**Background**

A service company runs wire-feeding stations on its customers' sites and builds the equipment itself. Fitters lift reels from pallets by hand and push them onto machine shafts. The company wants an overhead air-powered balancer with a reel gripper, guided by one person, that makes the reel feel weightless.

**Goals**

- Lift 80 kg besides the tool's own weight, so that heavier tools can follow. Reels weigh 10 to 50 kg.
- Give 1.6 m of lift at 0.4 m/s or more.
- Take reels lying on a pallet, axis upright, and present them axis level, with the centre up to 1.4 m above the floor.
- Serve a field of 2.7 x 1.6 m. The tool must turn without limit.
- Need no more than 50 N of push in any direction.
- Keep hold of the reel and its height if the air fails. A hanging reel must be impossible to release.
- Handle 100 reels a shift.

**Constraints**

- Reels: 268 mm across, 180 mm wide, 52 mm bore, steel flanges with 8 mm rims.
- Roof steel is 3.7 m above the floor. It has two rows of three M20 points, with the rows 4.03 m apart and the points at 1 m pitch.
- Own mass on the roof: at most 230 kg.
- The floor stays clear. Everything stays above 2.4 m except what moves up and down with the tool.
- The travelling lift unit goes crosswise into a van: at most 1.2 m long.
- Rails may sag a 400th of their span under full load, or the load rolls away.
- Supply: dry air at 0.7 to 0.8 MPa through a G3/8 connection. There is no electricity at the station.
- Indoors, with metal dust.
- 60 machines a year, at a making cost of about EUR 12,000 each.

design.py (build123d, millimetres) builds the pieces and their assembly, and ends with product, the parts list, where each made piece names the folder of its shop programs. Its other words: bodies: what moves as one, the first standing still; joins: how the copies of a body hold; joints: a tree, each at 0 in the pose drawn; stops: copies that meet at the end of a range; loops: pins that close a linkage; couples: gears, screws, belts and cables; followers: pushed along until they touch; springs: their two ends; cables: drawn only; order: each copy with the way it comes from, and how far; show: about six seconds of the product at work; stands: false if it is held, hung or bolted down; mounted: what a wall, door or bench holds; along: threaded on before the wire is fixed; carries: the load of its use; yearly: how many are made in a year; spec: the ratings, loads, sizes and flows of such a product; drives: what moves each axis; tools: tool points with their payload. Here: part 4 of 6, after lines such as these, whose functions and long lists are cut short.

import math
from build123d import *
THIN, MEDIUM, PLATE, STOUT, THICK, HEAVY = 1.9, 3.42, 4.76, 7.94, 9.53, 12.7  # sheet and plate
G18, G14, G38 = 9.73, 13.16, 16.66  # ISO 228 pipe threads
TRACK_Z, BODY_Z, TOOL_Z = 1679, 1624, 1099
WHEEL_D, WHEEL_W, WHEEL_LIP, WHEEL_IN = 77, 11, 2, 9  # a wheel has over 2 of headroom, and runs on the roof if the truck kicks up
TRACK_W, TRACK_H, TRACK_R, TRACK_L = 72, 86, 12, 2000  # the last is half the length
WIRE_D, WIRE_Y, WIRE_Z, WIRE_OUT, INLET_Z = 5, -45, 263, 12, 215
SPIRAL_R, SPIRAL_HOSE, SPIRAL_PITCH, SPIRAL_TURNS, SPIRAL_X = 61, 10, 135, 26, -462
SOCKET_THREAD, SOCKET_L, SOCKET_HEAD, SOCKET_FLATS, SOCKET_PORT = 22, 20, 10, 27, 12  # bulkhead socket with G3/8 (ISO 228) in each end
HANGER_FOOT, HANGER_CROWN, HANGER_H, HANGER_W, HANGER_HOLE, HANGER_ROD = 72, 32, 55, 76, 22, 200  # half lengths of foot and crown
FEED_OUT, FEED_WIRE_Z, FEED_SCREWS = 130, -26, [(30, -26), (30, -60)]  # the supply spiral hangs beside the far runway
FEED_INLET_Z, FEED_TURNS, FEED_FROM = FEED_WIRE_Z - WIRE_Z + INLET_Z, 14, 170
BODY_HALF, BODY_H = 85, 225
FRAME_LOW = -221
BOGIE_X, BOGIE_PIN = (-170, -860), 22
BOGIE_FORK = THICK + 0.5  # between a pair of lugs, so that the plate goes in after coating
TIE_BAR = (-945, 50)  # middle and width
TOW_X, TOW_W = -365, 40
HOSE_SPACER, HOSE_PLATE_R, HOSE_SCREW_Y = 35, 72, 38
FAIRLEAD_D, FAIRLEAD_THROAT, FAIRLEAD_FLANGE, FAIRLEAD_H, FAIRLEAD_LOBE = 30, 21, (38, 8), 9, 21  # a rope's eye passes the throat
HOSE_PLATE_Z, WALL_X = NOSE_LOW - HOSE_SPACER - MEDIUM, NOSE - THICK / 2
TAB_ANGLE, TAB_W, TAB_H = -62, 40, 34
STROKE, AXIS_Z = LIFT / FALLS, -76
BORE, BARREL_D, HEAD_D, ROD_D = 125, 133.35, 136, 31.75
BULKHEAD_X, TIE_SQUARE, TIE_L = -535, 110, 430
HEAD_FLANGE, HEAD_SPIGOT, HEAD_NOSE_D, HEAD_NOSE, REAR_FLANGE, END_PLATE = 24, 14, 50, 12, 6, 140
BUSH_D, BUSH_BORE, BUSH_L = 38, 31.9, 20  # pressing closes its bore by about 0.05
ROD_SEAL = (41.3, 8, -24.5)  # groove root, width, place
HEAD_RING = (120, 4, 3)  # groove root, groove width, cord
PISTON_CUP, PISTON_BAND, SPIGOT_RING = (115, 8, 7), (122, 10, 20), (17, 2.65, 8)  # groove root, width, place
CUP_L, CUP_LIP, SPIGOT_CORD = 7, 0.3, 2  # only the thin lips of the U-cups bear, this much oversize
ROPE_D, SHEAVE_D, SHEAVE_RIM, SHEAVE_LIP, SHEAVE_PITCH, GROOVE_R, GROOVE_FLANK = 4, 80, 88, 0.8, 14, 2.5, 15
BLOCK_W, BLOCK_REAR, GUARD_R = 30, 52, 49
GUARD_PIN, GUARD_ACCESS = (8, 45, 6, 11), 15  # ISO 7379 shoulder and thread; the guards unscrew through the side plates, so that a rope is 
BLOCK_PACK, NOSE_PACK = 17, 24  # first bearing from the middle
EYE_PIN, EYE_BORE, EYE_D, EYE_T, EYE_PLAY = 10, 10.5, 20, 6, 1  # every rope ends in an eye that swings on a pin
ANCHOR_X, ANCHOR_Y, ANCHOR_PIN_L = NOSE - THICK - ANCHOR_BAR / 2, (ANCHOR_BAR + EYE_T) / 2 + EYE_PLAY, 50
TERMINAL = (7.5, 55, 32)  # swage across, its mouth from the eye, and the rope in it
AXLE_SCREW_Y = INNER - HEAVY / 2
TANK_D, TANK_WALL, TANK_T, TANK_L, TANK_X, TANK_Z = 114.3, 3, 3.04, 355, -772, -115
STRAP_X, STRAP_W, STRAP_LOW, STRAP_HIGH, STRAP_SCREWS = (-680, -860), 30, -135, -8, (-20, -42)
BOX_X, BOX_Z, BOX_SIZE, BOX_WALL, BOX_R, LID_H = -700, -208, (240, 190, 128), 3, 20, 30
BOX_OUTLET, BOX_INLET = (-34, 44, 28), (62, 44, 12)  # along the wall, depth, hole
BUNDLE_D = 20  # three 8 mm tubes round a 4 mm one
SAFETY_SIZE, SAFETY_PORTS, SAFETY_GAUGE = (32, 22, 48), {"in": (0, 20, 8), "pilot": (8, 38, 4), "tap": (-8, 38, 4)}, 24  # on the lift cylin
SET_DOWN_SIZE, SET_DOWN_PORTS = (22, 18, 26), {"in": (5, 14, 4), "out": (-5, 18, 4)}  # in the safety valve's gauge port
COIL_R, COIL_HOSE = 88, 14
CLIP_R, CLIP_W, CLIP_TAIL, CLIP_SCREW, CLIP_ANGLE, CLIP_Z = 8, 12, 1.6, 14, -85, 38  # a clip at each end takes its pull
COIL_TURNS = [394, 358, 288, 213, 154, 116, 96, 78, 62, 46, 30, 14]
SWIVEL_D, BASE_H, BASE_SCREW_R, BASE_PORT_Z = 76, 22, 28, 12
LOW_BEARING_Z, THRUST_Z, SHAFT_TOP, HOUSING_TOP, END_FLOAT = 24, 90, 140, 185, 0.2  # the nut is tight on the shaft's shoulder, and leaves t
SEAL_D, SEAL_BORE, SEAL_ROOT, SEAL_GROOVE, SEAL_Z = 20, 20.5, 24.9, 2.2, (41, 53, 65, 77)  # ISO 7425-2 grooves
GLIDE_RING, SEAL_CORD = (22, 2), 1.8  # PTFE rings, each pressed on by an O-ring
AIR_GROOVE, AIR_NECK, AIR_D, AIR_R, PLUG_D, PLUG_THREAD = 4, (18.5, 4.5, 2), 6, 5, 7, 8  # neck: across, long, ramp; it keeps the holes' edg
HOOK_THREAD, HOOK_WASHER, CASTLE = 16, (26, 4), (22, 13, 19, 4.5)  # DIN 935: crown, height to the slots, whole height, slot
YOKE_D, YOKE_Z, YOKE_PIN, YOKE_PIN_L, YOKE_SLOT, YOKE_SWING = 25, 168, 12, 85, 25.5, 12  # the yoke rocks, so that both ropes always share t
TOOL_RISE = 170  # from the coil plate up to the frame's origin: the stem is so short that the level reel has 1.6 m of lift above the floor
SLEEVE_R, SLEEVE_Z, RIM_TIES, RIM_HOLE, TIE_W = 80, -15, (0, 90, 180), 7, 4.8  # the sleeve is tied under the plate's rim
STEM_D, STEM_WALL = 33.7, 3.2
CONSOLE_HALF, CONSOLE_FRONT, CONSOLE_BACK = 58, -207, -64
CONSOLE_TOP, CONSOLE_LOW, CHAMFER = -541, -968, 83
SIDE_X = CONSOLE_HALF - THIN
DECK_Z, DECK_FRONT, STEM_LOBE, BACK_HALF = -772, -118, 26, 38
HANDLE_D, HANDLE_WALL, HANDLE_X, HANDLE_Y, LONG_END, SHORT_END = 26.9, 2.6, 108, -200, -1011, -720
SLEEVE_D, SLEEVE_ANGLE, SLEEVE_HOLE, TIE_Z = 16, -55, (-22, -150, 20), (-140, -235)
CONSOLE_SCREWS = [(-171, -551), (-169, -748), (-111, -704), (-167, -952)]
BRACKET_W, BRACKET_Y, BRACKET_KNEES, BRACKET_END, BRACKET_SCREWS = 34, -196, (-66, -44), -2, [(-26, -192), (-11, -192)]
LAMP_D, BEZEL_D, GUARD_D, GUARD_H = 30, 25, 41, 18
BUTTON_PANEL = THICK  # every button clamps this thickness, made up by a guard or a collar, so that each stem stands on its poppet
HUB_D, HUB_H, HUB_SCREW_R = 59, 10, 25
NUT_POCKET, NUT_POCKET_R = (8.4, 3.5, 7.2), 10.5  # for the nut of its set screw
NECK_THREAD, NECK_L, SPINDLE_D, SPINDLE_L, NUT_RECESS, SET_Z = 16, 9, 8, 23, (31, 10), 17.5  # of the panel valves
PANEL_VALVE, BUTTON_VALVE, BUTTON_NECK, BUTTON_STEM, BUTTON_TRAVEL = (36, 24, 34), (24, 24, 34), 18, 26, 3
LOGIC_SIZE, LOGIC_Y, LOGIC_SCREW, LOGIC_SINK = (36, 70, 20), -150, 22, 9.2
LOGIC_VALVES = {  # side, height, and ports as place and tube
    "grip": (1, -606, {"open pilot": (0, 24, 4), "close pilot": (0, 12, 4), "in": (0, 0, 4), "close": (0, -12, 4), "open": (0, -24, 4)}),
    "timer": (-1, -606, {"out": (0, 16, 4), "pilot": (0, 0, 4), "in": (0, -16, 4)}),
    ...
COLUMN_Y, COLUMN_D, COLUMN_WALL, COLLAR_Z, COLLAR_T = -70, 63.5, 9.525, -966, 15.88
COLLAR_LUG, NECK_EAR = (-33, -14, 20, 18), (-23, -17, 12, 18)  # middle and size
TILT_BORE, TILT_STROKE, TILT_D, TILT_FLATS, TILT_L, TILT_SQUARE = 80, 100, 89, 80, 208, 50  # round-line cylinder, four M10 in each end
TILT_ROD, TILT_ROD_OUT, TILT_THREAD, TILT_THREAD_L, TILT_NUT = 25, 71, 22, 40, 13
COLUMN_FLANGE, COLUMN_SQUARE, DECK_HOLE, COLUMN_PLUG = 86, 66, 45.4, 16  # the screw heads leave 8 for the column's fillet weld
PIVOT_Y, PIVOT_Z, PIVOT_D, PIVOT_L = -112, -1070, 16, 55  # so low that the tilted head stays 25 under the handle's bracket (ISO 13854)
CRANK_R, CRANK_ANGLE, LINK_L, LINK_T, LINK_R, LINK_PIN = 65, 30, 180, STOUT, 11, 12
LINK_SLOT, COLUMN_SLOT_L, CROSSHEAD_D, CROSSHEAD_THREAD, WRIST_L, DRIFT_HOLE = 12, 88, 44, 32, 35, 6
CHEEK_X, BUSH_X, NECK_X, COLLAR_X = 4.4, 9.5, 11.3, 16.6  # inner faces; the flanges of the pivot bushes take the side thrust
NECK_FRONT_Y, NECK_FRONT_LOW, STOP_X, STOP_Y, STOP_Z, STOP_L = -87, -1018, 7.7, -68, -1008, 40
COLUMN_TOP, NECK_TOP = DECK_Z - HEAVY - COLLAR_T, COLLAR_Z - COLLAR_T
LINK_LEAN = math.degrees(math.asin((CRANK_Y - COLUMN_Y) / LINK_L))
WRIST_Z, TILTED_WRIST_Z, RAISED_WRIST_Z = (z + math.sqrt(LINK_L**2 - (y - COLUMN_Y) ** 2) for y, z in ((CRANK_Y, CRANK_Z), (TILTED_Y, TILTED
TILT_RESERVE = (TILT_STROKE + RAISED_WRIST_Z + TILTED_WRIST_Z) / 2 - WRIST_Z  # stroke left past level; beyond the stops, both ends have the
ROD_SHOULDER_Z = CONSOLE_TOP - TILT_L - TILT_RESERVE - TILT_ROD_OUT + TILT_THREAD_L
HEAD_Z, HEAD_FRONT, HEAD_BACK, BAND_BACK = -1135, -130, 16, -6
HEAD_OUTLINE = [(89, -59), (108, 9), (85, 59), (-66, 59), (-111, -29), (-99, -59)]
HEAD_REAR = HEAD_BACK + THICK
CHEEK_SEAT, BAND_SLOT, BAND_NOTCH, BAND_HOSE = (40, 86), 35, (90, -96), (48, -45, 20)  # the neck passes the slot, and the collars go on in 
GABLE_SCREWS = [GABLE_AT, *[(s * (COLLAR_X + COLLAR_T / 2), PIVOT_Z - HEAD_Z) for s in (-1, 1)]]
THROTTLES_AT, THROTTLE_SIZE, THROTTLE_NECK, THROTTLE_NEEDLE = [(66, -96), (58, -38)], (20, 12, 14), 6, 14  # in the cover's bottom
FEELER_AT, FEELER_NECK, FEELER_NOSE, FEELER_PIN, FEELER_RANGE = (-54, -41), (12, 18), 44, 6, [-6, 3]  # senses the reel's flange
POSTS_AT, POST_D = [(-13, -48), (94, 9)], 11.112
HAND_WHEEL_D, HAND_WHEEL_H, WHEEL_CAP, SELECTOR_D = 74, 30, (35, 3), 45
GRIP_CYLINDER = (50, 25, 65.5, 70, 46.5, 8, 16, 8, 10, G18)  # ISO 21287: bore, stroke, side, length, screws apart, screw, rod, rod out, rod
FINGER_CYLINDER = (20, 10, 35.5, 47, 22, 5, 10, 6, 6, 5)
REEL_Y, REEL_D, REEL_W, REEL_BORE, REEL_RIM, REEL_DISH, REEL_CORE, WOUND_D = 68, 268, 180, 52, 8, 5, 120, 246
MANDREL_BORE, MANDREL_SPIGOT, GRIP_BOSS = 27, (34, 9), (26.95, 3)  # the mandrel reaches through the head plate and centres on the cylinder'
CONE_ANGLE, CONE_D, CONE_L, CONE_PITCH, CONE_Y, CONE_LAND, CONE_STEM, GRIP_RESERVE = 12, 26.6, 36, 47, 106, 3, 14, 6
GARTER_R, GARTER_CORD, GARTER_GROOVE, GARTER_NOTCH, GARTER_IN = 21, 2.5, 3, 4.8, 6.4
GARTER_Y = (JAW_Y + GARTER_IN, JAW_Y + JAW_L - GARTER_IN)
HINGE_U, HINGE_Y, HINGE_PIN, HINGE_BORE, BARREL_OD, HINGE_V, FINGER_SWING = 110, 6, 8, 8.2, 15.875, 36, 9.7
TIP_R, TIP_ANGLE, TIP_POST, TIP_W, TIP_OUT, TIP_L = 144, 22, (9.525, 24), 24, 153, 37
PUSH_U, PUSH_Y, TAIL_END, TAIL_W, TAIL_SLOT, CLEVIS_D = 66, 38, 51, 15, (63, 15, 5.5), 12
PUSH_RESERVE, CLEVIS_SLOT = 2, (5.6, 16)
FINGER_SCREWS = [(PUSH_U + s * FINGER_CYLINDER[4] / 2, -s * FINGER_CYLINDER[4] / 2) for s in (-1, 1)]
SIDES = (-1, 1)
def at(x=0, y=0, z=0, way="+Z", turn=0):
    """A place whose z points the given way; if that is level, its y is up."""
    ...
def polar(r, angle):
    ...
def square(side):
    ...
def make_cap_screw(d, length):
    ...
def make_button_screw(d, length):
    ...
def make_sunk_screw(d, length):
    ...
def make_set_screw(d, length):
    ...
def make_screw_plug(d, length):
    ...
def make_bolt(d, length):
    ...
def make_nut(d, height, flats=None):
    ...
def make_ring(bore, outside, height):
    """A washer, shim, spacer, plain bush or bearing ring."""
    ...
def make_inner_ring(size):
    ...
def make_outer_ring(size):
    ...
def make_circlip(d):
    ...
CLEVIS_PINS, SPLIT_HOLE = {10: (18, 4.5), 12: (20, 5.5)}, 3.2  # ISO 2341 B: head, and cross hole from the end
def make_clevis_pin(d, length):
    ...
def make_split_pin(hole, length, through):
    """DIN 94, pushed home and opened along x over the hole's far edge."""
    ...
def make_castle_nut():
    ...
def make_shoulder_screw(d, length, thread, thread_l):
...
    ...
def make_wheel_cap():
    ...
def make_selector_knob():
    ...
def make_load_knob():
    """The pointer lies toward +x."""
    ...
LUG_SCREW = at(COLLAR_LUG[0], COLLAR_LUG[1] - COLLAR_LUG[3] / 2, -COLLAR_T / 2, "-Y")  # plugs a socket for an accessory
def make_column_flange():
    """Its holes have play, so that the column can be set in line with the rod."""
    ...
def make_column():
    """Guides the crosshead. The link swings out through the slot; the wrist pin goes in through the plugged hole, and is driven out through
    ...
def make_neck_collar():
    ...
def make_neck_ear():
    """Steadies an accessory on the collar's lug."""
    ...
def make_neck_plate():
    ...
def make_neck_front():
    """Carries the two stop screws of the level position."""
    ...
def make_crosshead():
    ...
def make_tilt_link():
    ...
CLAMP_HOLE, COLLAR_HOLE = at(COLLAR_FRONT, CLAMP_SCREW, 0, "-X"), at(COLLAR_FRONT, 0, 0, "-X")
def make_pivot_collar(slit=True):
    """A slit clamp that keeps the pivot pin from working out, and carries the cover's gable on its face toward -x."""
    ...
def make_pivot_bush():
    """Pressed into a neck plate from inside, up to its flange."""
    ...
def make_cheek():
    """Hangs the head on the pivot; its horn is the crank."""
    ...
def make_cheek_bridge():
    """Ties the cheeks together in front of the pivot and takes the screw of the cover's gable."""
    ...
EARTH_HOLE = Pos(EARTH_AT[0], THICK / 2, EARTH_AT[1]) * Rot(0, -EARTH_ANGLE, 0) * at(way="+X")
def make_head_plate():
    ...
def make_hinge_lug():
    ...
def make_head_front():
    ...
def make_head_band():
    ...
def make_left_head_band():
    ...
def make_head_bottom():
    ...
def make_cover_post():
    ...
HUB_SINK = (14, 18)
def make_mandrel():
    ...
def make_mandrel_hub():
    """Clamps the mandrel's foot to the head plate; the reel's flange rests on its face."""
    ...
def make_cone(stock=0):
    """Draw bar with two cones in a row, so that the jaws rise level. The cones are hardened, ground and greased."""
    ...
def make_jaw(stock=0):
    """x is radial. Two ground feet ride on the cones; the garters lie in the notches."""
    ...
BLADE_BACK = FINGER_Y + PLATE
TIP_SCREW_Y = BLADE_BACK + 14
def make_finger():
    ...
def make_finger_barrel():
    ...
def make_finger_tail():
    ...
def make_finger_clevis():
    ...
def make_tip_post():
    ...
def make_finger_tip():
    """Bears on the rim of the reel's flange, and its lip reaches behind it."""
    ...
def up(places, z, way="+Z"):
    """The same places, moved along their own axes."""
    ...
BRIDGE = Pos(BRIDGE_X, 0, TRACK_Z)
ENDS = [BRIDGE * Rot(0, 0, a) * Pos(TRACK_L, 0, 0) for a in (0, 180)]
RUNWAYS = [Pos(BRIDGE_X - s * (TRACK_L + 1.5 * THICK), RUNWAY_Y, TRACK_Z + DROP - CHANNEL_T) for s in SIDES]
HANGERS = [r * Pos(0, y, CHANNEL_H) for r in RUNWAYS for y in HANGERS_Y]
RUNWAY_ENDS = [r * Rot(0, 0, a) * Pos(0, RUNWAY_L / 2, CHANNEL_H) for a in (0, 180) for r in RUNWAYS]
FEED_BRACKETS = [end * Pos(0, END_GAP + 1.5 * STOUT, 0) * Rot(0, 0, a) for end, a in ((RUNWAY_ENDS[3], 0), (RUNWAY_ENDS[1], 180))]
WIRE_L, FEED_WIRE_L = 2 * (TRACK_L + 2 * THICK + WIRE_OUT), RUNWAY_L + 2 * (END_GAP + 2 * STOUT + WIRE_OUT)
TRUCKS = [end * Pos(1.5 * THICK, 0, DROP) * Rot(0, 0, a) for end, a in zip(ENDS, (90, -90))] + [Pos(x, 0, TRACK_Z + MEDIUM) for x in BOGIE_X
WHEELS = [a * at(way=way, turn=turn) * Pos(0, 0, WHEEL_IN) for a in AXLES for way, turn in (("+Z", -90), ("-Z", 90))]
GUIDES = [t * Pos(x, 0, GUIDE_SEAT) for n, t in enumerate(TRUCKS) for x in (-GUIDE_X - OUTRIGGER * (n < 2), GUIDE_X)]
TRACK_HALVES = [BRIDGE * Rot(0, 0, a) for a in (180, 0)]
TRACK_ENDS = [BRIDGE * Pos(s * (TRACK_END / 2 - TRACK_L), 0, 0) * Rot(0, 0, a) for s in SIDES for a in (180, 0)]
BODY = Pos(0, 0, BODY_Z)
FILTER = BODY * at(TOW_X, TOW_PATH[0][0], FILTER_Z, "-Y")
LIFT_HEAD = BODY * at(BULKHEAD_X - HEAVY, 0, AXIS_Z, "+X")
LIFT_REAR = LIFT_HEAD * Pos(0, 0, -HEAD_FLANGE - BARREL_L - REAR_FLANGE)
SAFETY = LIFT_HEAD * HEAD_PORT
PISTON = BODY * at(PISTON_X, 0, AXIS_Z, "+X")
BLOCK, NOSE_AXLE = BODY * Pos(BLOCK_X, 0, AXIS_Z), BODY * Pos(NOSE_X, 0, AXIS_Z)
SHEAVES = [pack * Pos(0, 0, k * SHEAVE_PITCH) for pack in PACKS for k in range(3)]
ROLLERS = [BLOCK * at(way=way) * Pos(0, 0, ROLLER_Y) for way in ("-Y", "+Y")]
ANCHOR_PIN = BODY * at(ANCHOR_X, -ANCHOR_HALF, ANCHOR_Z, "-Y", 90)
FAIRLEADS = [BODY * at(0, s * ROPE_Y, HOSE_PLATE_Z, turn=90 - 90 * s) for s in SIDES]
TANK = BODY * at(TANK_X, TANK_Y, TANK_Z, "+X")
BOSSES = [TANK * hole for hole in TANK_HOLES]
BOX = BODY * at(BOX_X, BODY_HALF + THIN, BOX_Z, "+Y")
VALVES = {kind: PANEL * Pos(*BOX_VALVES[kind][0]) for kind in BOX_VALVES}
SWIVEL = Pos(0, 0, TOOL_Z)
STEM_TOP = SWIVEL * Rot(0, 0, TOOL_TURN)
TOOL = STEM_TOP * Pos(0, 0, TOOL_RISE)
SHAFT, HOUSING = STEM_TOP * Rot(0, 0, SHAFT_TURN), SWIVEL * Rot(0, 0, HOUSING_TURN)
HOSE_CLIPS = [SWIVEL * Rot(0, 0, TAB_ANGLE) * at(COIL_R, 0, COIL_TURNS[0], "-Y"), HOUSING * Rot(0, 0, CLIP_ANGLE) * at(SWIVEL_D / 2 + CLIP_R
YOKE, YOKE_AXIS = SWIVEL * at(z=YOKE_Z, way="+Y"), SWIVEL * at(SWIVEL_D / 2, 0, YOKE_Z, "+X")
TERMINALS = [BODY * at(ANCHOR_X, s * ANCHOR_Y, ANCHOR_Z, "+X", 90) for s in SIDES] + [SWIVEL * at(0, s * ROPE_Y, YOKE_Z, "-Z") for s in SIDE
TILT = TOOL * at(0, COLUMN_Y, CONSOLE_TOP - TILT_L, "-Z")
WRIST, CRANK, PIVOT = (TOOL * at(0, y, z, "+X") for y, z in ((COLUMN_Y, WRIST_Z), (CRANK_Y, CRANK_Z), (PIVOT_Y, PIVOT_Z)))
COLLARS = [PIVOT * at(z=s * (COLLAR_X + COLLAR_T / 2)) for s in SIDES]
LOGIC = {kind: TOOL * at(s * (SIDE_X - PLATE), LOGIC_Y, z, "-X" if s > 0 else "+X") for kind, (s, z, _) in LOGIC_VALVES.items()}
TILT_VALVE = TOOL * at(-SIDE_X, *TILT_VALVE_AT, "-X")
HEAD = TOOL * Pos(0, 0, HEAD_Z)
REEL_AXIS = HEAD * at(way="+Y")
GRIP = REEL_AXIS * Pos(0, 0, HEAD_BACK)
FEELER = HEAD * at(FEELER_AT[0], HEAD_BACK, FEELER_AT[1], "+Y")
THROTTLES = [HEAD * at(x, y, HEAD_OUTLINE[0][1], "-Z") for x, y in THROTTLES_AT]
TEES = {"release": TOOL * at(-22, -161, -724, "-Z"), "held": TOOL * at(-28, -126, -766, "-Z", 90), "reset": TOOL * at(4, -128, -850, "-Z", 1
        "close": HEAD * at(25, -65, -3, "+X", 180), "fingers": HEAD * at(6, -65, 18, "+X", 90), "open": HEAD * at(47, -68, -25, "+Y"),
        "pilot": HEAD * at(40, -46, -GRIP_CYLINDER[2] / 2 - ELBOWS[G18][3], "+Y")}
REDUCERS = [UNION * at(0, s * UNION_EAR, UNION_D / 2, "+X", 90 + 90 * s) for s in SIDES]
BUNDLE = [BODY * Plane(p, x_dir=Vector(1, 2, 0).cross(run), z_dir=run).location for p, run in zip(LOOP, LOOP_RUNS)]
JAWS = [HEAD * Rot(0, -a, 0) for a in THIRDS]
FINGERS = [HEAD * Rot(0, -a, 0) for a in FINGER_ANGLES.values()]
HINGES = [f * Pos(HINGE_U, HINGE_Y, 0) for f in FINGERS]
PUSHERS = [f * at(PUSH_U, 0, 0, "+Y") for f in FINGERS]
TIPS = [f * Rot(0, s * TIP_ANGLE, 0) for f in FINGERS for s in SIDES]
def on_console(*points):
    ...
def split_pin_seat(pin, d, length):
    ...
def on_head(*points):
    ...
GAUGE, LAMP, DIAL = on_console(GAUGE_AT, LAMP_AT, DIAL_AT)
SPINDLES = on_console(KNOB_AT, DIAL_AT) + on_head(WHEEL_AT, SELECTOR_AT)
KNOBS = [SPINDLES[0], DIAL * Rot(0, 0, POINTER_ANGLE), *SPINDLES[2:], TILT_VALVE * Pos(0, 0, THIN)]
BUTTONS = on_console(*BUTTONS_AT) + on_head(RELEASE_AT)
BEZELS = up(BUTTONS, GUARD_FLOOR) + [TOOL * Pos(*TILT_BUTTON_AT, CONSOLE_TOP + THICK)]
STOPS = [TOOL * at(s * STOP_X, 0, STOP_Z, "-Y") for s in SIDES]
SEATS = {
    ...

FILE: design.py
    "Swivel nut": [SHAFT * Pos(0, 0, SHOULDER_Z + HOOK_WASHER[1])],
    "Base screw": [STEM_TOP * at(*polar(BASE_SCREW_R, a), -PLATE, "-Z") for a in range(0, 360, 90)],
    "Elbow": [SWIVEL * port * Rot(0, 0, turn) for port, turn in zip(HOUSING_PORTS, (190, 210))] + [SHAFT * port * Rot(0, 0, -90) for port in SHAFT_PORTS[:2]],
    "Pilot elbow": [SWIVEL * HOUSING_PORTS[2] * Rot(0, 0, 180), SHAFT * SHAFT_PORTS[2] * Rot(0, 0, -90)],
    "Grip check valve": [GRIP * at(0, -GRIP_CYLINDER[2] / 2, -8, "-Y", 180)],
    "Grip sensor": [GRIP * at(0, -GRIP_CYLINDER[2] / 2, 8 - GRIP_CYLINDER[3], "-Y", 180)],
    "Tilt screw": [TOOL * Pos(x, COLUMN_Y + y, CONSOLE_TOP + THICK) for x, y in square(TILT_SQUARE)],
    "Column screw": [TOOL * at(x, COLUMN_Y - y, COLUMN_TOP, "-Z") for x, y in square(COLUMN_SQUARE)],
    "Lug screw": [TOOL * Pos(0, COLUMN_Y, COLLAR_Z) * LUG_SCREW],
    "Stop screw": up(STOPS, STOP_L - STOP_Y),
    "Stop nut": up(STOPS, STOUT - NECK_FRONT_Y),
    "Collar screw": [collar * CLAMP_HOLE for collar in COLLARS],
    "Column plug": [WRIST * at(z=COLUMN_D / 2)],
    "Logic screw": [valve * at(0, s * LOGIC_SCREW, -PLATE, "-Z") for valve in LOGIC.values() for s in SIDES],
    "Console screw": [TOOL * at(s * CONSOLE_HALF, y, z, way) for s, way in zip(SIDES, ("-X", "+X")) for y, z in CONSOLE_SCREWS],
    "Bracket screw": [TOOL * at(x, y, CONSOLE_LOW - PLATE, "-Z") for x, y in BRACKET_SCREWS],
    "Bracket nut": [TOOL * Pos(x, y, CONSOLE_LOW + MEDIUM) for x, y in BRACKET_SCREWS],
    "Panel nut": [*SPINDLES, TILT_VALVE],
    "Knob screw": [k * at(0, -SPINDLE_D / 2 - 12, SET_Z, "-Y") for k in KNOBS],
    "Dial screw": up(on_console(*GAUGE_SCREWS), 2) + up(on_console(*DIAL_SCREWS), THIN),
    "Dial nut": up(on_console(*GAUGE_SCREWS, *DIAL_SCREWS, *HUB_SCREWS), -THIN, "-Z"),
    "Hub screw": up(on_console(*HUB_SCREWS), THIN + HUB_H),
    "Mandrel screw": [REEL_AXIS * Pos(x, y, REEL_Y - HUB_SINK[1]) for x, y in square(GRIP_CYLINDER[4])],
    "Pusher screw": [f * at(u, HEAD_REAR, v, "+Y") for f in FINGERS for u, v in FINGER_SCREWS],
    "Small elbow": [p * at(0, -FINGER_CYLINDER[2] / 2, HEAD_BACK + z, "-Y", turn) for p in PUSHERS for z, turn in ((-8, 0), (8 - FINGER_CYLINDER[3], -90))],
    "Hinge pin": up(HINGES, -45),
    "Clevis pin": [f * Pos(PUSH_U, PUSH_Y, -CLEVIS_D / 2) for f in FINGERS],
    "Tip post": [t * at(TIP_R, BLADE_BACK, 0, "+Y", 180) for t in TIPS],
    "Tip screw": [t * at(TIP_OUT, TIP_SCREW_Y, 0, "+X") for t in TIPS],
    "Post screw": [HEAD * at(x, HEAD_REAR, z, "+Y") for x, z in POSTS_AT],
    "Head cover screw": on_head(*POSTS_AT),
    "Gable screw": on_head(*GABLE_SCREWS),
    "Earth screw": [HEAD * Pos(0, HEAD_BACK, 0) * EARTH_HOLE * Pos(0, 0, 8)],
    "Earth nut": [HEAD * Pos(0, HEAD_BACK, 0) * EARTH_HOLE],
    "Throttle": THROTTLES,
    "Throttle nut": THROTTLES,
}


def seated(name, piece):
    return [place * piece for place in SEATS[name]]


def each(places, piece):
    return [place * piece for place in places]


if __name__ == "__main__":
    assembly = Compound(children=[
        *each([r * Rot(0, 0, a) for r in RUNWAYS for a in (0, 180)], make_runway_channel()),  # Runway channel
        *each(HANGERS, make_runway_hanger()),  # Runway hanger
        *seated("Hanger screw", make_cap_screw(6, 12)),  # Hanger screw
        *seated("Hanger rod", make_rod(20, HANGER_ROD)),  # Hanger rod
        *seated("Hanger nut", make_nut(20, 18)),  # Hanger nut
        *each(RUNWAY_ENDS, make_runway_end()),  # Runway end
        *seated("End screw", make_cap_screw(6, 16)),  # End screw
        *seated("Buffer", make_buffer()),  # Buffer
        *seated("Buffer nut", make_nut(8, 6.8)),  # Buffer nut
        *each(TRACK_HALVES, make_track_half()),  # Track half
        *each(TRACK_ENDS, make_track_end()),  # Track end
        BRIDGE * Pos(0, 0, TRACK_H) * make_track_spine(),  # Track spine-1
        *each(ENDS, make_track_flange()),  # Track flange
        *seated("Track plug", make_bolt(8, 10)),  # Track plug
        *each(TRUCKS[:2], make_carriage_plate()),  # Carriage plate
        *seated("Carriage screw", make_cap_screw(8, 20)),  # Carriage screw
        BRIDGE * at(WIRE_L / 2, WIRE_Y, WIRE_Z, "+X") * make_rod(WIRE_D, WIRE_L),  # Guide wire-1
        *each(FEED_BRACKETS, make_feed_bracket()),  # Feed bracket
        *seated("Feed screw", make_cap_screw(6, 16)),  # Feed screw
        SEATS["Wire nut"][2] * Pos(0, 0, WIRE_OUT) * make_rod(WIRE_D, FEED_WIRE_L),  # Feed wire-1
        *seated("Inlet socket", make_inlet_socket()),  # Inlet socket
        *seated("Socket nut", make_nut(SOCKET_THREAD, 6, SOCKET_FLATS)),  # Socket nut
        *seated("Hose elbow", make_elbow(G38, SPIRAL_HOSE)),  # Hose elbow
        *seated("Wire nut", make_nut(5, 4.7)),  # Wire nut
        *seated("Hose tail", make_stud_fitting(G38, 19, 15, 26, SPIRAL_HOSE)),  # Hose tail
        *each(TRUCKS[2:], make_bogie_plate()),  # Bogie plate
        *seated("Wheel axle", make_wheel_axle()),  # Wheel axle
        *each(WHEELS, make_wheel()),  # Wheel
        *each(up(WHEELS, WHEEL_LIP) + ROLLERS, make_inner_ring("6001")),  # Wheel inner ring
        *each(up(WHEELS, WHEEL_LIP) + ROLLERS, make_outer_ring("6001")),  # Wheel outer ring
        *seated("Wheel clip", make_circlip(12)),  # Wheel clip
        *seated("Guide shim", make_ring(5.1, 8, 1)),  # Guide shim
        *each(up(GUIDES, 1), make_inner_ring("625")),  # Guide inner ring
        *each(up(GUIDES, 1), make_outer_ring("625")),  # Guide outer ring
        *seated("Guide screw", make_cap_screw(5, 16)),  # Guide screw
        *each([BODY * Pos(0, s * (BODY_HALF - PLATE / 2), 0) for s in SIDES], make_side_plate()),  # Side plate
        BODY * make_top_plate(),  # Top plate-1
        *seated("Frame nut", make_nut(6, 5, 11)),  # Frame nut
        BODY * Pos(WALL_X, 0, 0) * make_nose_wall(),  # Nose wall-1
        BODY * Pos(ANCHOR_X, 0, 0) * make_anchor_bar(),  # Anchor bar-1
        BODY * Pos(BULKHEAD_X, 0, 0) * make_bulkhead(),  # Bulkhead-1
        BODY * Pos(TIE_BAR[0], 0, FRAME_LOW) * make_tie_bar(),  # Tie bar-1
        *each([BODY * Pos(0, s * AXLE_SCREW_Y, AXIS_Z) for s in SIDES], make_guide_plate()),  # Guide plate
        NOSE_AXLE * Rot(0, -45, 0) * at(GUARD_R + 2, 0, 0, "+Y") * make_guard_bar(),  # Guard bar-1
        *each([BODY * Pos(x, s * (BOGIE_FORK + PLATE) / 2, 0) for x in BOGIE_X for s in SIDES], make_bogie_lug()),  # Bogie lug
        *seated("Bogie bolt", make_bolt(12, 35)),  # Bogie bolt
        *seated("Bogie nut", make_nut(12, 14.4)),  # Bogie nut
        BODY * Pos(TOW_X, 0, 0) * make_tow_arm(),  # Tow arm-1
        BODY * make_near_cover(),  # Near cover-1
        BODY * make_far_cover(),  # Far cover-1
        *seated("Cover screw", make_button_screw(4, 8)),  # Cover screw
        BODY * ON_SLOPE * make_nose_tray(),  # Nose tray-1
        *seated("Tray screw", make_button_screw(4, 10)),  # Tray screw
        *seated("Tray nut", make_nut(4, 3.5, 9)),  # Tray nut
        BODY * Pos(0, 0, HOSE_PLATE_Z) * make_hose_plate(),  # Hose plate-1
        *each(FAIRLEADS, make_fairlead()),  # Fairlead
        *seated("Fairlead clip", make_circlip(FAIRLEAD_D)),  # Fairlead clip
        *each(up(SEATS["Hose plate screw"], -MEDIUM - HOSE_SPACER), make_ring(5.3, 10, HOSE_SPACER)),  # Hose plate spacer
        *seated("Hose plate screw", make_cap_screw(5, 50)),  # Hose plate screw
        *each(HOSE_CLIPS, make_hose_clip()),  # Hose clip
        *seated("Clip screw", make_button_screw(5, 10)),  # Clip screw
        *seated("Clip nut", make_nut(5, 4.7)),  # Clip nut
        LIFT_HEAD * make_front_head(),  # Front head-1
        LIFT_HEAD * Pos(0, 0, HEAD_NOSE - BUSH_L) * make_rod_bush(),  # Rod bush-1
        LIFT_HEAD * Pos(0, 0, ROD_SEAL[2] + (ROD_SEAL[1] - CUP_L) / 2) * make_u_cup(ROD_SEAL[0], ROD_D),  # Rod seal-1
        LIFT_HEAD * Pos(0, 0, 7 - HEAD_FLANGE - HEAD_SPIGOT) * make_o_ring(HEAD_RING[0], HEAD_RING[2]),  # Head seal-1
        LIFT_REAR * Pos(0, 0, REAR_FLANGE) * make_barrel(),  # Barrel-1
        LIFT_REAR * make_rear_head(),  # Rear head-1
        LIFT_REAR * Pos(0, 0, -THICK) * make_end_plate(),  # End plate-1
        *seated("Tie rod", make_rod(12, TIE_L)),  # Tie rod
        *seated("Tie nut", make_nut(12, 10.8)),  # Tie nut
        PISTON * make_piston(),  # Piston-1
        PISTON * at(z=-PISTON_CUP[2] - 0.5, way="-Z") * make_u_cup(PISTON_CUP[0], BORE),  # Piston seal-1
        PISTON * Pos(0, 0, -SPIGOT_RING[2] - SPIGOT_RING[1] / 2) * make_o_ring(SPIGOT_RING[0], SPIGOT_CORD),  # Spigot seal-1
        PISTON * Pos(0, 0, 0.1 - PISTON_BAND[2] - PISTON_BAND[1]) * make_ring(PISTON_BAND[0], BORE - 0.1, PISTON_BAND[1] - 0.2),  # Piston band-1
        PISTON * make_piston_rod(),  # Piston rod-1
        *seated("Rod nut", make_nut(20, 10)),  # Rod nut
        BLOCK * make_sheave_block(),  # Sheave block-1
        *seated("Guard pin", make_shoulder_screw(*GUARD_PIN)),  # Guard pin
        BLOCK * at(way="+Y") * make_block_axle(),  # Block axle-1
        NOSE_AXLE * at(way="+Y") * make_nose_axle(),  # Nose axle-1
        *seated("Axle screw", make_cap_screw(5, 30)),  # Axle screw
        *each(SHEAVES, make_sheave()),  # Sheave
        *each(SHEAVES + [SHAFT * Pos(0, 0, TOP_BEARING_Z)], make_inner_ring("6004")),  # Inner ring
        *each(SHEAVES + [SHAFT * Pos(0, 0, TOP_BEARING_Z)], make_outer_ring("6004")),  # Outer ring
        *seated("Sheave shim", make_ring(20.1, 27, 2)),  # Sheave shim
        *seated("Sheave clip", make_circlip(20)),  # Sheave clip
        *each(TERMINALS, make_terminal()),  # Rope terminal
        ANCHOR_PIN * make_clevis_pin(EYE_PIN, ANCHOR_PIN_L),  # Anchor pin-1
        *seated("Eye washer", make_ring(EYE_BORE, EYE_D, 2)),  # Eye washer
        *seated("Eye split pin", make_split_pin(SPLIT_HOLE, 20, EYE_PIN)),  # Eye split pin
        FILTER * make_line_filter(),  # Line filter-1
        *seated("Filter screw", make_cap_screw(4, 35)),  # Filter screw
        *seated("Inlet cock", make_inlet_cock()),  # Inlet cock
        *seated("Large elbow", make_elbow(G38)),  # Large elbow
        TANK * make_tank_shell(),  # Reservoir shell-1
        *each([TANK * at(way=way) * Pos(0, 0, TANK_L / 2) for way in ("+Z", "-Z")], make_tank_end()),  # Reservoir end
        *each(BOSSES, make_tank_boss()),  # Reservoir boss
        *each([BODY * Pos(x, -BODY_HALF - THIN, 0) for x in STRAP_X], make_tank_strap()),  # Reservoir strap
        *seated("Strap screw", make_button_screw(6, 20)),  # Strap screw
        *seated("Check elbow", make_elbow(G14)),  # Check elbow
        *seated("Tank elbow", make_elbow(G14)),  # Tank elbow
        *seated("Drain cock", make_stud_fitting(G14, 17, 13, 12, 3)),  # Drain cock
        BOX * make_valve_box(),  # Valve box-1
        BOX * Pos(0, 0, BOX_SIZE[2]) * make_box_lid(),  # Valve box lid-1
        *seated("Lid screw", make_cap_screw(5, 20)),  # Lid screw
        BOX * Pos(0, 0, BOX_WALL) * make_valve_panel(),  # Valve panel-1
        *seated("Box screw", make_cap_screw(6, 20)),  # Box screw
        VALVES["main"] * make_box_valve("main"),  # Main regulator-1
        VALVES["no-load"] * make_box_valve("no-load"),  # No-load regulator-1
        VALVES["selector"] * make_box_valve("selector"),  # Pressure selector-1
        VALVES["relay"] * make_box_valve("relay"),  # Air relay-1
        VALVES["damper"] * make_box_valve("damper"),  # Balance damper-1
        SAFETY * make_safety_valve(),  # Safety valve-1
        SAFETY * GAUGE_PORT * stud_valve(G18, SET_DOWN_SIZE, SET_DOWN_PORTS),  # Set-down valve-1
        BUNDLE[3] * make_loop_tie(BUNDLE_D, BUNDLE_D, BUNDLE_D / 2 - 1),  # Loop tie-1
        *seated("Valve screw", make_cap_screw(4, 10)),  # Valve screw
        *seated("Silencer", make_stud_fitting(G18, 12, 10, 14, 4)),  # Silencer
        *seated("Silencer nut", make_nut(G18, 3)),  # Silencer nut
        YOKE * make_rope_yoke(),  # Rope yoke-1
        YOKE_AXIS * make_clevis_pin(YOKE_PIN, YOKE_PIN_L),  # Yoke pin-1
        split_pin_seat(YOKE_AXIS, YOKE_PIN, YOKE_PIN_L) * make_split_pin(SPLIT_HOLE, 20, YOKE_PIN),  # Yoke split pin-1
        SWIVEL * make_swivel_housing(),  # Swivel housing-1
        SHAFT * make_swivel_shaft(),  # Swivel shaft-1
        *seated("Shaft plug", make_screw_plug(PLUG_D, PLUG_THREAD - 2)),  # Shaft plug
        SHAFT * Pos(0, 0, LOW_BEARING_Z) * make_inner_ring("6005"),  # Swivel inner ring-1
        SHAFT * Pos(0, 0, LOW_BEARING_Z) * make_outer_ring("6005"),  # Swivel outer ring-1
        *each([SWIVEL * Pos(0, 0, z) for z in SEAL_Z], make_o_ring(GLIDE_RING[0], SEAL_CORD)),  # Swivel seal
        *each([SWIVEL * Pos(0, 0, z - GLIDE_RING[1] / 2) for z in SEAL_Z], make_ring(SEAL_D, *GLIDE_RING)),  # Glide ring
        SHAFT * Pos(0, 0, THRUST_Z) * make_thrust_housing_washer(),  # Thrust race-1
        SHAFT * Pos(0, 0, THRUST_Z) * make_thrust_balls(),  # Thrust balls-1
        SHAFT * Pos(0, 0, THRUST_Z) * make_thrust_shaft_washer(),  # Thrust washer-1
        SHAFT * Pos(0, 0, THRUST_Z + THRUST_H) * make_ring(20.1, 27, 2),  # Swivel shim-1
        SHAFT * Pos(0, 0, SHOULDER_Z) * make_ring(HOOK_THREAD + 0.2, *HOOK_WASHER),  # Swivel washer-1
        *seated("Swivel nut", make_castle_nut()),  # Swivel nut
        SHAFT * at(CASTLE[0] / 2, 0, HOOK_PIN_Z, "+X") * make_split_pin(HOOK_PIN, 28, CASTLE[0]),  # Swivel split pin-1
        *seated("Pilot elbow", make_elbow(G18, 4)),  # Pilot elbow
        *seated("Elbow", make_elbow(G18)),  # Elbow
        STEM_TOP * make_coil_plate(),  # Coil plate-1
        *seated("Base screw", make_cap_screw(8, 16)),  # Base screw
        TOOL * Pos(0, 0, DECK_Z - HEAVY) * make_stem(),  # Stem-1
        *each([STEM_TOP * at(z=z, turn=SLEEVE_ANGLE) for z in TIE_Z], make_cable_tie()),  # Cable tie
        *each([STEM_TOP * Rot(0, 0, a) * at(SLEEVE_R, 0, SLEEVE_Z / 2 - SLEEVE_D / 4, "-Y") for a in RIM_TIES], make_loop_tie(SLEEVE_D, SLEEVE_D / 2 - SLEEVE_Z)),  # Rim tie
        TOOL * Pos(0, 0, CONSOLE_TOP) * make_console_top(),  # Console top-1
        TOOL * Pos(0, 0, DECK_Z) * make_deck(),  # Deck-1
        TOOL * Pos(SIDE_X, 0, 0) * make_right_console_side(),  # Right console side-1
        TOOL * Pos(-SIDE_X, 0, 0) * make_left_console_side(),  # Left console side-1
        TOOL * Pos(0, 0, DECK_Z) * make_console_back(),  # Console back-1
        TOOL * Pos(-HANDLE_X, HANDLE_Y, LONG_END) * make_long_handle(),  # Long handle-1
        TOOL * Pos(HANDLE_X, HANDLE_Y, SHORT_END) * make_short_handle(),  # Short handle-1
        TOOL * at(HANDLE_X, HANDLE_Y, SHORT_END, "-Z") * make_handle_plug(),  # Handle plug-1
        TOOL * Pos(0, 0, CONSOLE_LOW) * make_handle_bracket(),  # Handle bracket-1
        *seated("Bracket screw", make_cap_screw(5, 16)),  # Bracket screw
        *seated("Bracket nut", make_nut(5, 4.7)),  # Bracket nut
        TOOL * make_console_cover(),  # Console cover-1
        TOOL * make_cover_wing(),  # Cover wing-1
        TOOL * Pos(0, 0, CONSOLE_LOW) * make_console_floor(),  # Console floor-1
        *seated("Console screw", make_button_screw(4, 8)),  # Console screw
        TOOL * Pos(*SLEEVE_HOLE[:2], CONSOLE_TOP + THICK) * make_grommet(SLEEVE_HOLE[2], THICK),  # Console grommet-1
        LOGIC["grip"] * make_logic_valve("grip"),  # Grip valve-1
        LOGIC["timer"] * make_logic_valve("timer"),  # Release timer-1
        LOGIC["load"] * make_logic_valve("load"),  # Load valve-1
        LOGIC["distributor"] * make_logic_valve("distributor"),  # Distributor-1
        LOGIC["hold"] * make_logic_valve("hold"),  # Hold valve-1
        *seated("Logic screw", make_sunk_screw(4, 12)),  # Logic screw
        *each(SPINDLES, make_panel_valve(THIN, 4)),  # Regulator
        TILT_VALVE * make_panel_valve(PLATE, 6),  # Tilt selector-1
        *seated("Panel nut", make_nut(NECK_THREAD, 8)),  # Panel nut
        KNOBS[0] * make_balance_knob(),  # Balance knob-1
        KNOBS[1] * make_load_knob(),  # Load knob-1
        KNOBS[1] * at(0, -NUT_POCKET_R, SET_Z, "+Y") * make_nut(4, 3.2),  # Knob nut-1
        KNOBS[2] * make_hand_wheel(),  # Hand wheel-1
        KNOBS[2] * Pos(0, 0, HAND_WHEEL_H - WHEEL_CAP[1]) * make_wheel_cap(),  # Hand wheel cap-1
        *each(KNOBS[3:], make_selector_knob()),  # Selector knob
        *seated("Knob screw", make_set_screw(4, 12)),  # Knob screw
        DIAL * make_load_dial(),  # Load dial-1
        DIAL * Pos(0, 0, THIN) * make_dial_hub(),  # Dial hub-1
        *seated("Hub screw", make_button_screw(3, 20)),  # Hub screw
        *seated("Dial screw", make_button_screw(3, 8)),  # Dial screw
        *seated("Dial nut", make_nut(3, 2.4)),  # Dial nut
        GAUGE * make_gauge_case(),  # Gauge case-1
        GAUGE * Pos(0, 0, 1) * make_gauge_dial(),  # Gauge dial-1
        LAMP * make_bezel(LAMP_D, 8),  # Indicator bezel-1
        LAMP * make_lens(),  # Indicator lens-1
        LAMP * Pos(0, 0, -THIN) * make_button_valve(THIN),  # Indicator base-1
        *each(BUTTONS[:2], make_button_guard()),  # Button guard
        BUTTONS[2] * make_button_collar(),  # Button collar-1
        *each(BEZELS, make_bezel(BEZEL_D, 9)),  # Button bezel
        *each(BEZELS[:1] + BEZELS[2:], make_button_cap()),  # Black button
        BEZELS[1] * make_button_cap(),  # Red button-1
        *each(up(BEZELS, -BUTTON_PANEL), make_button_valve(BUTTON_PANEL)),  # Button valve
        TILT * make_tilt_cylinder(),  # Tilt cylinder-1
        TILT * Pos(0, 0, TILT_RESERVE) * make_tilt_rod(),  # Tilt rod-1
        TOOL * at(0, COLUMN_Y, ROD_SHOULDER_Z, "-Z") * make_nut(TILT_THREAD, TILT_NUT),  # Crosshead nut-1
        *seated("Tilt screw", make_cap_screw(10, 25)),  # Tilt screw
        *seated("Blocking valve", make_blocking_valve()),  # Blocking valve
        TOOL * Pos(0, COLUMN_Y, WRIST_Z) * make_crosshead(),  # Crosshead-1
        WRIST * Pos(0, 0, -WRIST_L / 2) * make_dowel(LINK_PIN, WRIST_L),  # Wrist pin-1
        WRIST * Rot(0, 0, LINK_LEAN) * make_tilt_link(),  # Tilt link-1
        *each(up([WRIST, CRANK], -LINK_T / 2), make_ring(LINK_PIN + 0.04, LINK_PIN + 2, LINK_T)),  # Link bush
        CRANK * Pos(0, 0, -9) * make_dowel(LINK_PIN, 18),  # Crank pin-1
        TOOL * Pos(0, COLUMN_Y, COLUMN_TOP) * make_column_flange(),  # Column flange-1
        *seated("Column screw", make_cap_screw(8, 30)),  # Column screw
        TOOL * Pos(0, COLUMN_Y, COLLAR_Z) * make_column(),  # Column-1
        TOOL * Pos(0, COLUMN_Y, COLLAR_Z) * make_neck_collar(),  # Neck collar-1
        TOOL * Pos(NECK_EAR[0], COLUMN_Y + NECK_EAR[1], NECK_TOP) * make_neck_ear(),  # Neck ear-1
        *seated("Column plug", make_screw_plug(COLUMN_PLUG, 8)),  # Column plug
        *seated("Lug screw", make_cap_screw(6, 8)),  # Lug screw

        *each([TOOL * Pos(s * (NECK_X + PLATE / 2), 0, 0) for s in SIDES], make_neck_plate()),  # Neck plate
        TOOL * Pos(0, NECK_FRONT_Y, 0) * make_neck_front(),  # Neck front-1
        *seated("Stop screw", make_bolt(6, STOP_L)),  # Stop screw
        *seated("Stop nut", make_nut(6, 5.2)),  # Stop nut
        PIVOT * Pos(0, 0, -PIVOT_L / 2) * make_dowel(PIVOT_D, PIVOT_L),  # Pivot pin-1
        *each(COLLARS, make_pivot_collar()),  # Pivot collar
        *seated("Collar screw", make_cap_screw(5, 30)),  # Collar screw
        *each([PIVOT * at(way=way) for way in ("-Z", "+Z")], make_pivot_bush()),  # Pivot bush
        *each([TOOL * Pos(s * (CHEEK_X + PLATE / 2), 0, 0) for s in SIDES], make_cheek()),  # Cheek
        SEATS["Gable screw"][0] * Pos(0, 0, -THIN) * make_cheek_bridge(),  # Cheek bridge-1
        HEAD * Pos(0, HEAD_BACK, 0) * make_head_plate(),  # Head plate-1
        *each([f * Pos(0, 0, s * (HINGE_V + PLATE / 2)) for f in FINGERS for s in SIDES], make_hinge_lug()),  # Hinge lug
        HEAD * Pos(0, HEAD_FRONT, 0) * make_head_front(),  # Head front-1
        HEAD * make_head_band(),  # Head band-1
        HEAD * make_left_head_band(),  # Left head band-1
        HEAD * Pos(0, 0, HEAD_OUTLINE[0][1]) * make_head_bottom(),  # Head bottom-1
        HEAD * Pos(*BAND_HOSE[:2], HEAD_OUTLINE[2][1]) * make_grommet(BAND_HOSE[2], THIN),  # Grommet-1
        *each([HEAD * at(x, HEAD_BACK, z, "-Y") for x, z in POSTS_AT], make_cover_post()),  # Cover post
        *seated("Post screw", make_cap_screw(5, 20)),  # Post screw
        *seated("Head cover screw", make_button_screw(5, 10)),  # Head cover screw
        *seated("Gable screw", make_button_screw(4, 8)),  # Gable screw
        *seated("Earth screw", make_cap_screw(4, 16)),  # Earth screw
        *seated("Earth nut", make_nut(4, 3.2)),  # Earth nut
        *seated("Throttle", make_throttle()),  # Throttle
        *seated("Throttle nut", make_nut(6, 3.2)),  # Throttle nut
        FEELER * make_feeler_valve(),  # Feeler valve-1
        FEELER * make_feeler_plunger(),  # Feeler plunger-1
        FEELER * Pos(0, 0, THICK) * make_nut(FEELER_NECK[0], 6),  # Feeler nut-1
        *each(TEES.values(), make_tee()),  # Tee
        *each(REDUCERS, make_reducer()),  # Reducer
        *seated("Union screw", make_button_screw(4, 20)),  # Union screw
        *seated("Union nut", make_nut(4, 3.2)),  # Union nut
        GRIP * make_compact_cylinder(GRIP_CYLINDER, GRIP_BOSS),  # Grip cylinder-1
        GRIP * Pos(0, 0, GRIP_RESERVE) * make_compact_rod(GRIP_CYLINDER),  # Grip rod-1
        *seated("Grip check valve", make_grip_check()),  # Grip check valve
        *seated("Grip sensor", make_grip_sensor()),  # Grip sensor
        REEL_AXIS * make_mandrel(),  # Mandrel-1
        REEL_AXIS * make_mandrel_hub(),  # Mandrel hub-1
        *seated("Mandrel screw", make_cap_screw(8, 45)),  # Mandrel screw
        REEL_AXIS * make_cone(),  # Cone-1
        *each(JAWS, make_jaw()),  # Jaw
        *each([REEL_AXIS * Pos(0, 0, y) for y in GARTER_Y], make_o_ring(2 * GARTER_R, GARTER_CORD)),  # Garter
        *each(up(PUSHERS, HEAD_BACK), make_compact_cylinder(FINGER_CYLINDER)),  # Finger cylinder
        *each(up(PUSHERS, HEAD_BACK + PUSH_RESERVE), make_compact_rod(FINGER_CYLINDER)),  # Finger rod
        *seated("Pusher screw", make_cap_screw(5, 16)),  # Pusher screw
        *seated("Small elbow", make_elbow(5)),  # Small elbow
        *each(PUSHERS, make_finger_clevis()),  # Finger clevis
        *seated("Clevis pin", make_dowel(5, CLEVIS_D)),  # Clevis pin
        *each(FINGERS, make_finger()),  # Finger
        *each(HINGES, make_finger_barrel()),  # Finger barrel
        *each(FINGERS, make_finger_tail()),  # Finger tail
        *seated("Hinge pin", make_dowel(HINGE_PIN, 90)),  # Hinge pin
        *seated("Tip post", make_tip_post()),  # Tip post
        *each(TIPS, make_finger_tip()),  # Finger tip
        *seated("Tip screw", make_button_screw(4, 12)),  # Tip screw
        REEL_AXIS * Pos(0, 0, REEL_Y) * make_spool(),  # Spool-1
        REEL_AXIS * Pos(0, 0, REEL_Y + REEL_RIM) * make_wound_wire(),  # Wound wire-1
    ])


# ======== Ropes and hoses
def point(place, *xyz):
    return [round(v, 6) for v in (place * Pos(*xyz)).position]


def heading(place, *xyz):
    return [round(v, 9) for v in ((place * Pos(*(xyz or (0, 0, 1)))).position - place.position).normalized()]


def path(body, place, *points):
    return [[body, point(place, *p), None] for p in points]


def mouth(body, place, out=1):
    """A hose end in a port that opens along the place's z: out is 1 where the hose starts, -1 where it ends."""
    return [[body, point(place, 0, 0, 0), heading(place, 0, 0, out)]]


def elbow_mouth(name, k, thread):
    return SEATS[name][k] * at(ELBOWS[thread][4] - 2, 0, ELBOWS[thread][3], "+X")


def valve_port(kind, port):
    return VALVES[kind] * box_port(kind, port) * Pos(0, 0, -2)


def safety_port(port):
    return SAFETY * stud_port(SAFETY_SIZE, SAFETY_PORTS[port]) * Pos(0, 0, -2)


def set_down_port(port):
    return SAFETY * GAUGE_PORT * stud_port(SET_DOWN_SIZE, SET_DOWN_PORTS[port]) * Pos(0, 0, -2)


def seated_port(name, k, port):
    return SEATS[name][k] * port * Pos(0, 0, -2)


def back_port(place, x, depth=THIN + PANEL_VALVE[2]):
    return place * at(x, 0, 2 - depth, "-Z")


def button_port(k, x):
    return back_port(BEZELS[k], x, BUTTON_PANEL + BUTTON_VALVE[2])


def regulator_port(k, port):
    return back_port(SPINDLES[k], {"in": -10, "tap": 0, "out": 10}[port])


def tilt_port(x):
    return back_port(TILT_VALVE, x, PLATE + PANEL_VALVE[2])


def throttle_port(k, x):
    return back_port(THROTTLES[k], x, THIN + THROTTLE_SIZE[2])


def logic_port(kind, port):
    return LOGIC[kind] * Pos(*LOGIC_VALVES[kind][2][port][:2], LOGIC_SIZE[2] - 2)


def arm(union, way):
    """A port of a tee or a reducer."""
    return union * at(way=way) * Pos(0, 0, TEE_ARM - 2)


def core(sleeve_end, name):
    """One of the tubes that come out of a sleeve's end."""
    cores = TOOL_CORES if name in TOOL_CORES else HEAD_CORES
    return sleeve_end * Pos(*polar(3.5, 360 * cores.index(name) / len(cores)))


def hose(d, finish, *runs):
    """Points without a direction take it from their neighbours."""
    through = [list(p) for run in runs for p in run]
    for k, p in enumerate(through):
        before, here, after = (Vector(through[min(max(n, 0), len(through) - 1)][1]) for n in (k - 1, k, k + 1))
        p[2] = p[2] or [round(v, 4) for v in sum((step.normalized() for step in (here - before, after - here) if step.length), Vector()).normalized()]
    return {"d": d, "finish": finish, "through": through}


def tube(d, body, start, end, place, *points, finish="black plastic"):
    return hose(d, finish, mouth(body, start), path(body, place, *points), mouth(body, end, -1))


def wrap(body, axle, y, angles):
    """Points of a rope that runs clockwise, seen from the front, round a sheave."""
    return [[body, point(axle, polar(SHEAVE_D / 2, a)[0], y, polar(SHEAVE_D / 2, a)[1]), [round(polar(1, a)[1], 4), 0, round(-polar(1, a)[0], 4)]] for a in angles]


def rope(k):
    """From the anchor bar over three moving and three fixed sheaves, and down to the yoke."""
    runs, side = [mouth("trolley", TERMINALS[k] * at(z=2 - TERMINAL[1], way="-Z"))], SIDES[k]
    for n in range(3):
        runs.append(wrap("block", BLOCK, side * (BLOCK_PACK + 6 + n * SHEAVE_PITCH), range(270, 89, -45)))
        runs.append(wrap("trolley", NOSE_AXLE, side * (NOSE_PACK + 6 + n * SHEAVE_PITCH), range(90, -91 if n < 2 else -1, -45)))
    return hose(ROPE_D, "steel", *runs, mouth("yoke", TERMINALS[k + 2] * at(z=2 - TERMINAL[1], way="-Z"), -1))


def coil_point(turn):
    whole = min(max(int(turn), 0), len(COIL_TURNS) - 2)
    z = COIL_TURNS[whole] + (COIL_TURNS[whole + 1] - COIL_TURNS[whole]) * max(turn - whole, 0)
    return (*polar(COIL_R, TAB_ANGLE + 360 * turn), z)


def spiral_point(turn, wire):
    """The wire is given by its place across, its height, and where along it the turns begin."""
    (across, high, start), (rise, aside) = wire, polar(SPIRAL_R, 360 * turn)
    return (start - turn * SPIRAL_PITCH, across - aside, high + (WIRE_D + SPIRAL_HOSE) / 2 - SPIRAL_R + rise)


def bridge_spiral(body, eighths):
    return path(body, Pos(), *[spiral_point(k / 8, (WIRE_Y, TRACK_Z + WIRE_Z, SPIRAL_X)) for k in eighths])


def feed_spiral(body, eighths):
    return path(body, FEED_BRACKETS[0] * Rot(0, 0, 90), *[spiral_point(k / 8, (-FEED_OUT, FEED_WIRE_Z, -FEED_FROM)) for k in eighths])


COIL_STEPS = [k / 8 for k in range(1, 8 * (len(COIL_TURNS) - 1) + 1)]
COIL_TAIL = [(*polar(r, a), z) for r, a, z in ((82, -17, 12), (68, 28, 20), (54, 70, 32))]
COIL_START, COIL_END = SWIVEL * Rot(0, 0, TAB_ANGLE - 45) * at(COIL_R, 0, COIL_TURNS[0], "-Y"), HOSE_CLIPS[1] * Pos(0, 0, CLIP_W)
COCK_MOUTH = SEATS["Inlet cock"][0] * at(59, 0, 52, "+X")
OUTLET = BOX * at(-BOX_SIZE[0] / 2, *BOX_OUTLET[:2], "-X")
TOOL_CORES, HEAD_CORES = ("signal", "supply", "set down"), ("to button", "from button", "close", "feeler", "open")
SLEEVE_AT = polar((STEM_D + SLEEVE_D) / 2 - 0.5, SLEEVE_ANGLE)
SLEEVE = [*[(*polar(SLEEVE_R, a), SLEEVE_Z) for a in (-6, *range(45, 181, 45))], (-62, -56, -12), (-14, -78, -26), (18, -56, -70), *[(*SLEEVE_AT, z) for z in (TIE_Z[0] + 6, TIE_Z[0] - 20, TIE_Z[1])],
          (14, -32, -300), (4, -70, -330), (-16, -120, -333), (*SLEEVE_HOLE[:2], CONSOLE_TOP + TOOL_RISE + 10), (*SLEEVE_HOLE[:2], CONSOLE_TOP + TOOL_RISE - 8)]
HEAD_LOOP = [(-36, -130, -822), (-42, -104, -852), (-43, -62, -868), (-32, -16, -915), (-8, 10, -978), (30, 24, -1016)]
HEAD_LOOP_END = [(68, 12, -1016), (68, -20, -1010), (*BAND_HOSE[:2], -1040), (*BAND_HOSE[:2], -1086)]
SLEEVE_START = STEM_TOP * at(*SLEEVE[0], "-Y", 180)
SLEEVE_MOUTH, HEAD_MOUTH = STEM_TOP * at(*SLEEVE[-1], "-Z"), TOOL * at(*HEAD_LOOP_END[-1], "-Z")
LOOP_MOUTH = TOOL * Plane(HEAD_LOOP[0], z_dir=Vector(HEAD_LOOP[0]) - Vector(HEAD_LOOP[1])).location


def looped(angle, r=BUNDLE_D / 2 - 4):
    """One tube of the bundle that hangs between the valve box and the body."""
    return [end for place in (OUTLET, *BUNDLE) for end in mouth("trolley", place * Pos(*polar(r, angle)))]


# Supply: dry air at 0.7 to 0.8 MPa, 20 normal litres a cycle, at the fixed G3/8 socket on the far runway's end. There is no electric rail.
# Inlet - two spirals (10) - cock and filter - check valve - reservoir - main regulator - air relay - safety valve (8), which is screwed into
# the lift cylinder and shuts if the supply fails or its hose lets go. The selector pilots the relay, through the damper, with the higher of
# no-load pressure and the tool's signal: the balance changes over 2 s, and the relay's throttled exhaust lets nothing sink faster than 0.5 m/s.
# The set-down valve passes air only while the lift cylinder is under 0.21 MPa: the empty tool hangs on 0.19, a 10 kg reel on 0.24.
# Supply, signal (6) and set-down line (4) pass coil, swivel and stem sleeve. The load valve signals the balance knob's pressure, or the load dial's.
# Taking: the black button closes the grip. Once the feeler reports a reel and the grip sensor that the cone has stopped, the hold valve latches,
# shows green and puts the load on; only opening air resets it.
# Releasing: head button and red button, in series, take the load off for as long as both are held. They also feed the timer, which opens the
# grip only when the set-down line has had air for 1 s: a hanging reel sinks, but stays held.
# A 10 kg reel is only 4 N above that threshold as it sinks, so it is not safely held until the valve at the rope yoke is in.
# Tilting takes both hands: the button in the top opens the blocking valves in the cylinder's ports, and the selector feeds either end (6).
# Head (4): closing air - throttle - grip and finger regulators - rod sides; opening air - throttle - piston sides.
# A check valve in the grip cylinder's port keeps the jaws spread if the supply fails or a tube lets go; only opening air, at its pilot, frees them.
# The tubes to each cover are so long that it comes forward, plugged in, until a hand passes behind it: the console's by 200, the head's by 110.
CABLES = [
    rope(0),
    rope(1),
    hose(SPIRAL_HOSE, "#e8602a plastic", mouth("runways", SEATS["Hose tail"][1] * Pos(0, 0, 24)), feed_spiral("runways", range(-2, 8 * FEED_TURNS - 4)),
         feed_spiral("bridge", range(8 * FEED_TURNS - 4, 8 * FEED_TURNS + 5)), mouth("bridge", elbow_mouth("Hose elbow", 0, G38), -1)),
    hose(SPIRAL_HOSE, "#e8602a plastic", mouth("bridge", SEATS["Hose tail"][0] * Pos(0, 0, 24)), bridge_spiral("bridge", range(8 * SPIRAL_TURNS - 2, 7, -1)),
         bridge_spiral("trolley", range(7, -1, -1)), path("trolley", BODY, (-345, -20, 322), (-280, -40, 270), (-268, -66, 205)), mouth("trolley", COCK_MOUTH, -1)),
    tube(8, "trolley", elbow_mouth("Large elbow", 0, G38), elbow_mouth("Check elbow", 0, G14), BODY, (-470, -88, 42), (-550, -128, -14)),
    tube(8, "trolley", elbow_mouth("Tank elbow", 0, G14), valve_port("main", "in"), BODY, (-725, -66, 35), (-726, -48, 43), (-745, 67, 20), (-753, 103, -14), (-760, 124, -79), (-762, 132, -133)),
    # valve box
    tube(8, "trolley", valve_port("main", "out"), valve_port("relay", "in"), BOX),
    tube(4, "trolley", valve_port("main", "tap 1"), valve_port("no-load", "in"), BOX, (104, -2, 26)),
    tube(4, "trolley", valve_port("no-load", "out"), valve_port("selector", "no-load"), BOX),
    tube(4, "trolley", valve_port("selector", "out"), valve_port("damper", "in"), BOX, (-26, 74, 80)),
    tube(4, "trolley", valve_port("damper", "out"), valve_port("relay", "pilot"), BOX, (-11, 11, 46)),
    hose(8, "black plastic", mouth("trolley", valve_port("relay", "out")), looped(120),
         path("trolley", BODY, (-417, 25, -206), (-475, 10, -177)), mouth("trolley", safety_port("in"), -1)),
    hose(8, "black plastic", mouth("trolley", valve_port("main", "tool")), path("trolley", BOX, (47, -79, 46), (6, -80, 46)), looped(0),
         path("trolley", BODY, (-399, 18, -215), (-381, 11, -201), (-305, -8, -179)), mouth("trolley", arm(REDUCERS[1], "-Z"), -1)),
    hose(8, "black plastic", mouth("trolley", valve_port("selector", "tool")), path("trolley", BOX, (-68, 39, 28), (-99, -23, 36)), looped(240),
         path("trolley", BODY, (-411, 5, -205), (-393, -8, -191), (-338, -25, -175)), mouth("trolley", arm(REDUCERS[0], "-Z"), -1)),
    hose(4, "black plastic", mouth("trolley", valve_port("main", "tap 2")), path("trolley", BOX, (51, 9, 28), (-15, 3, 29), (-79, -30, 31)), looped(0, 0),
         path("trolley", BODY, (-417, 14, -203)), mouth("trolley", safety_port("pilot"), -1)),
    tube(4, "trolley", safety_port("tap"), set_down_port("in"), BODY, (-512, -9, -184), (-513, -33, -174)),
    # to the tool: supply blue, signal white
    tube(6, "trolley", arm(REDUCERS[1], "+Z"), core(COIL_START, "supply"), BODY, (-57, -54, -125), finish="blue plastic"),
    tube(6, "trolley", arm(REDUCERS[0], "+Z"), core(COIL_START, "signal"), BODY, finish="white plastic"),
    tube(4, "trolley", set_down_port("out"), core(COIL_START, "set down"), BODY, (-394, -35, -185), (-193, -37, -150), (-74, -55, -120)),
    hose(COIL_HOSE, "black plastic", mouth("trolley", COIL_START, -1), mouth("trolley", HOSE_CLIPS[0], -1), *[path("trolley" if turn < 2 else "swivel", SWIVEL, coil_point(turn)) for turn in COIL_STEPS],
         path("swivel", SWIVEL, *COIL_TAIL), mouth("swivel", HOSE_CLIPS[1]), mouth("swivel", COIL_END)),
    tube(6, "swivel", core(COIL_END, "supply"), elbow_mouth("Elbow", 0, G18), SWIVEL, (-51, 25, 42), finish="blue plastic"),
    tube(6, "swivel", core(COIL_END, "signal"), elbow_mouth("Elbow", 1, G18), SWIVEL, finish="white plastic"),
    tube(4, "swivel", core(COIL_END, "set down"), elbow_mouth("Pilot elbow", 0, G18), SWIVEL, (-63, 3, 41)),
    tube(6, "tool", elbow_mouth("Elbow", 2, G18), core(SLEEVE_START, "supply"), STEM_TOP, (-6, -46, -31), finish="blue plastic"),
    tube(6, "tool", elbow_mouth("Elbow", 3, G18), core(SLEEVE_START, "signal"), STEM_TOP, (33, 8, -36), (31, -25, -33), (55, -35, -18), finish="white plastic"),
    tube(4, "tool", elbow_mouth("Pilot elbow", 1, G18), core(SLEEVE_START, "set down"), STEM_TOP, (20, -47, -15), finish="white plastic"),
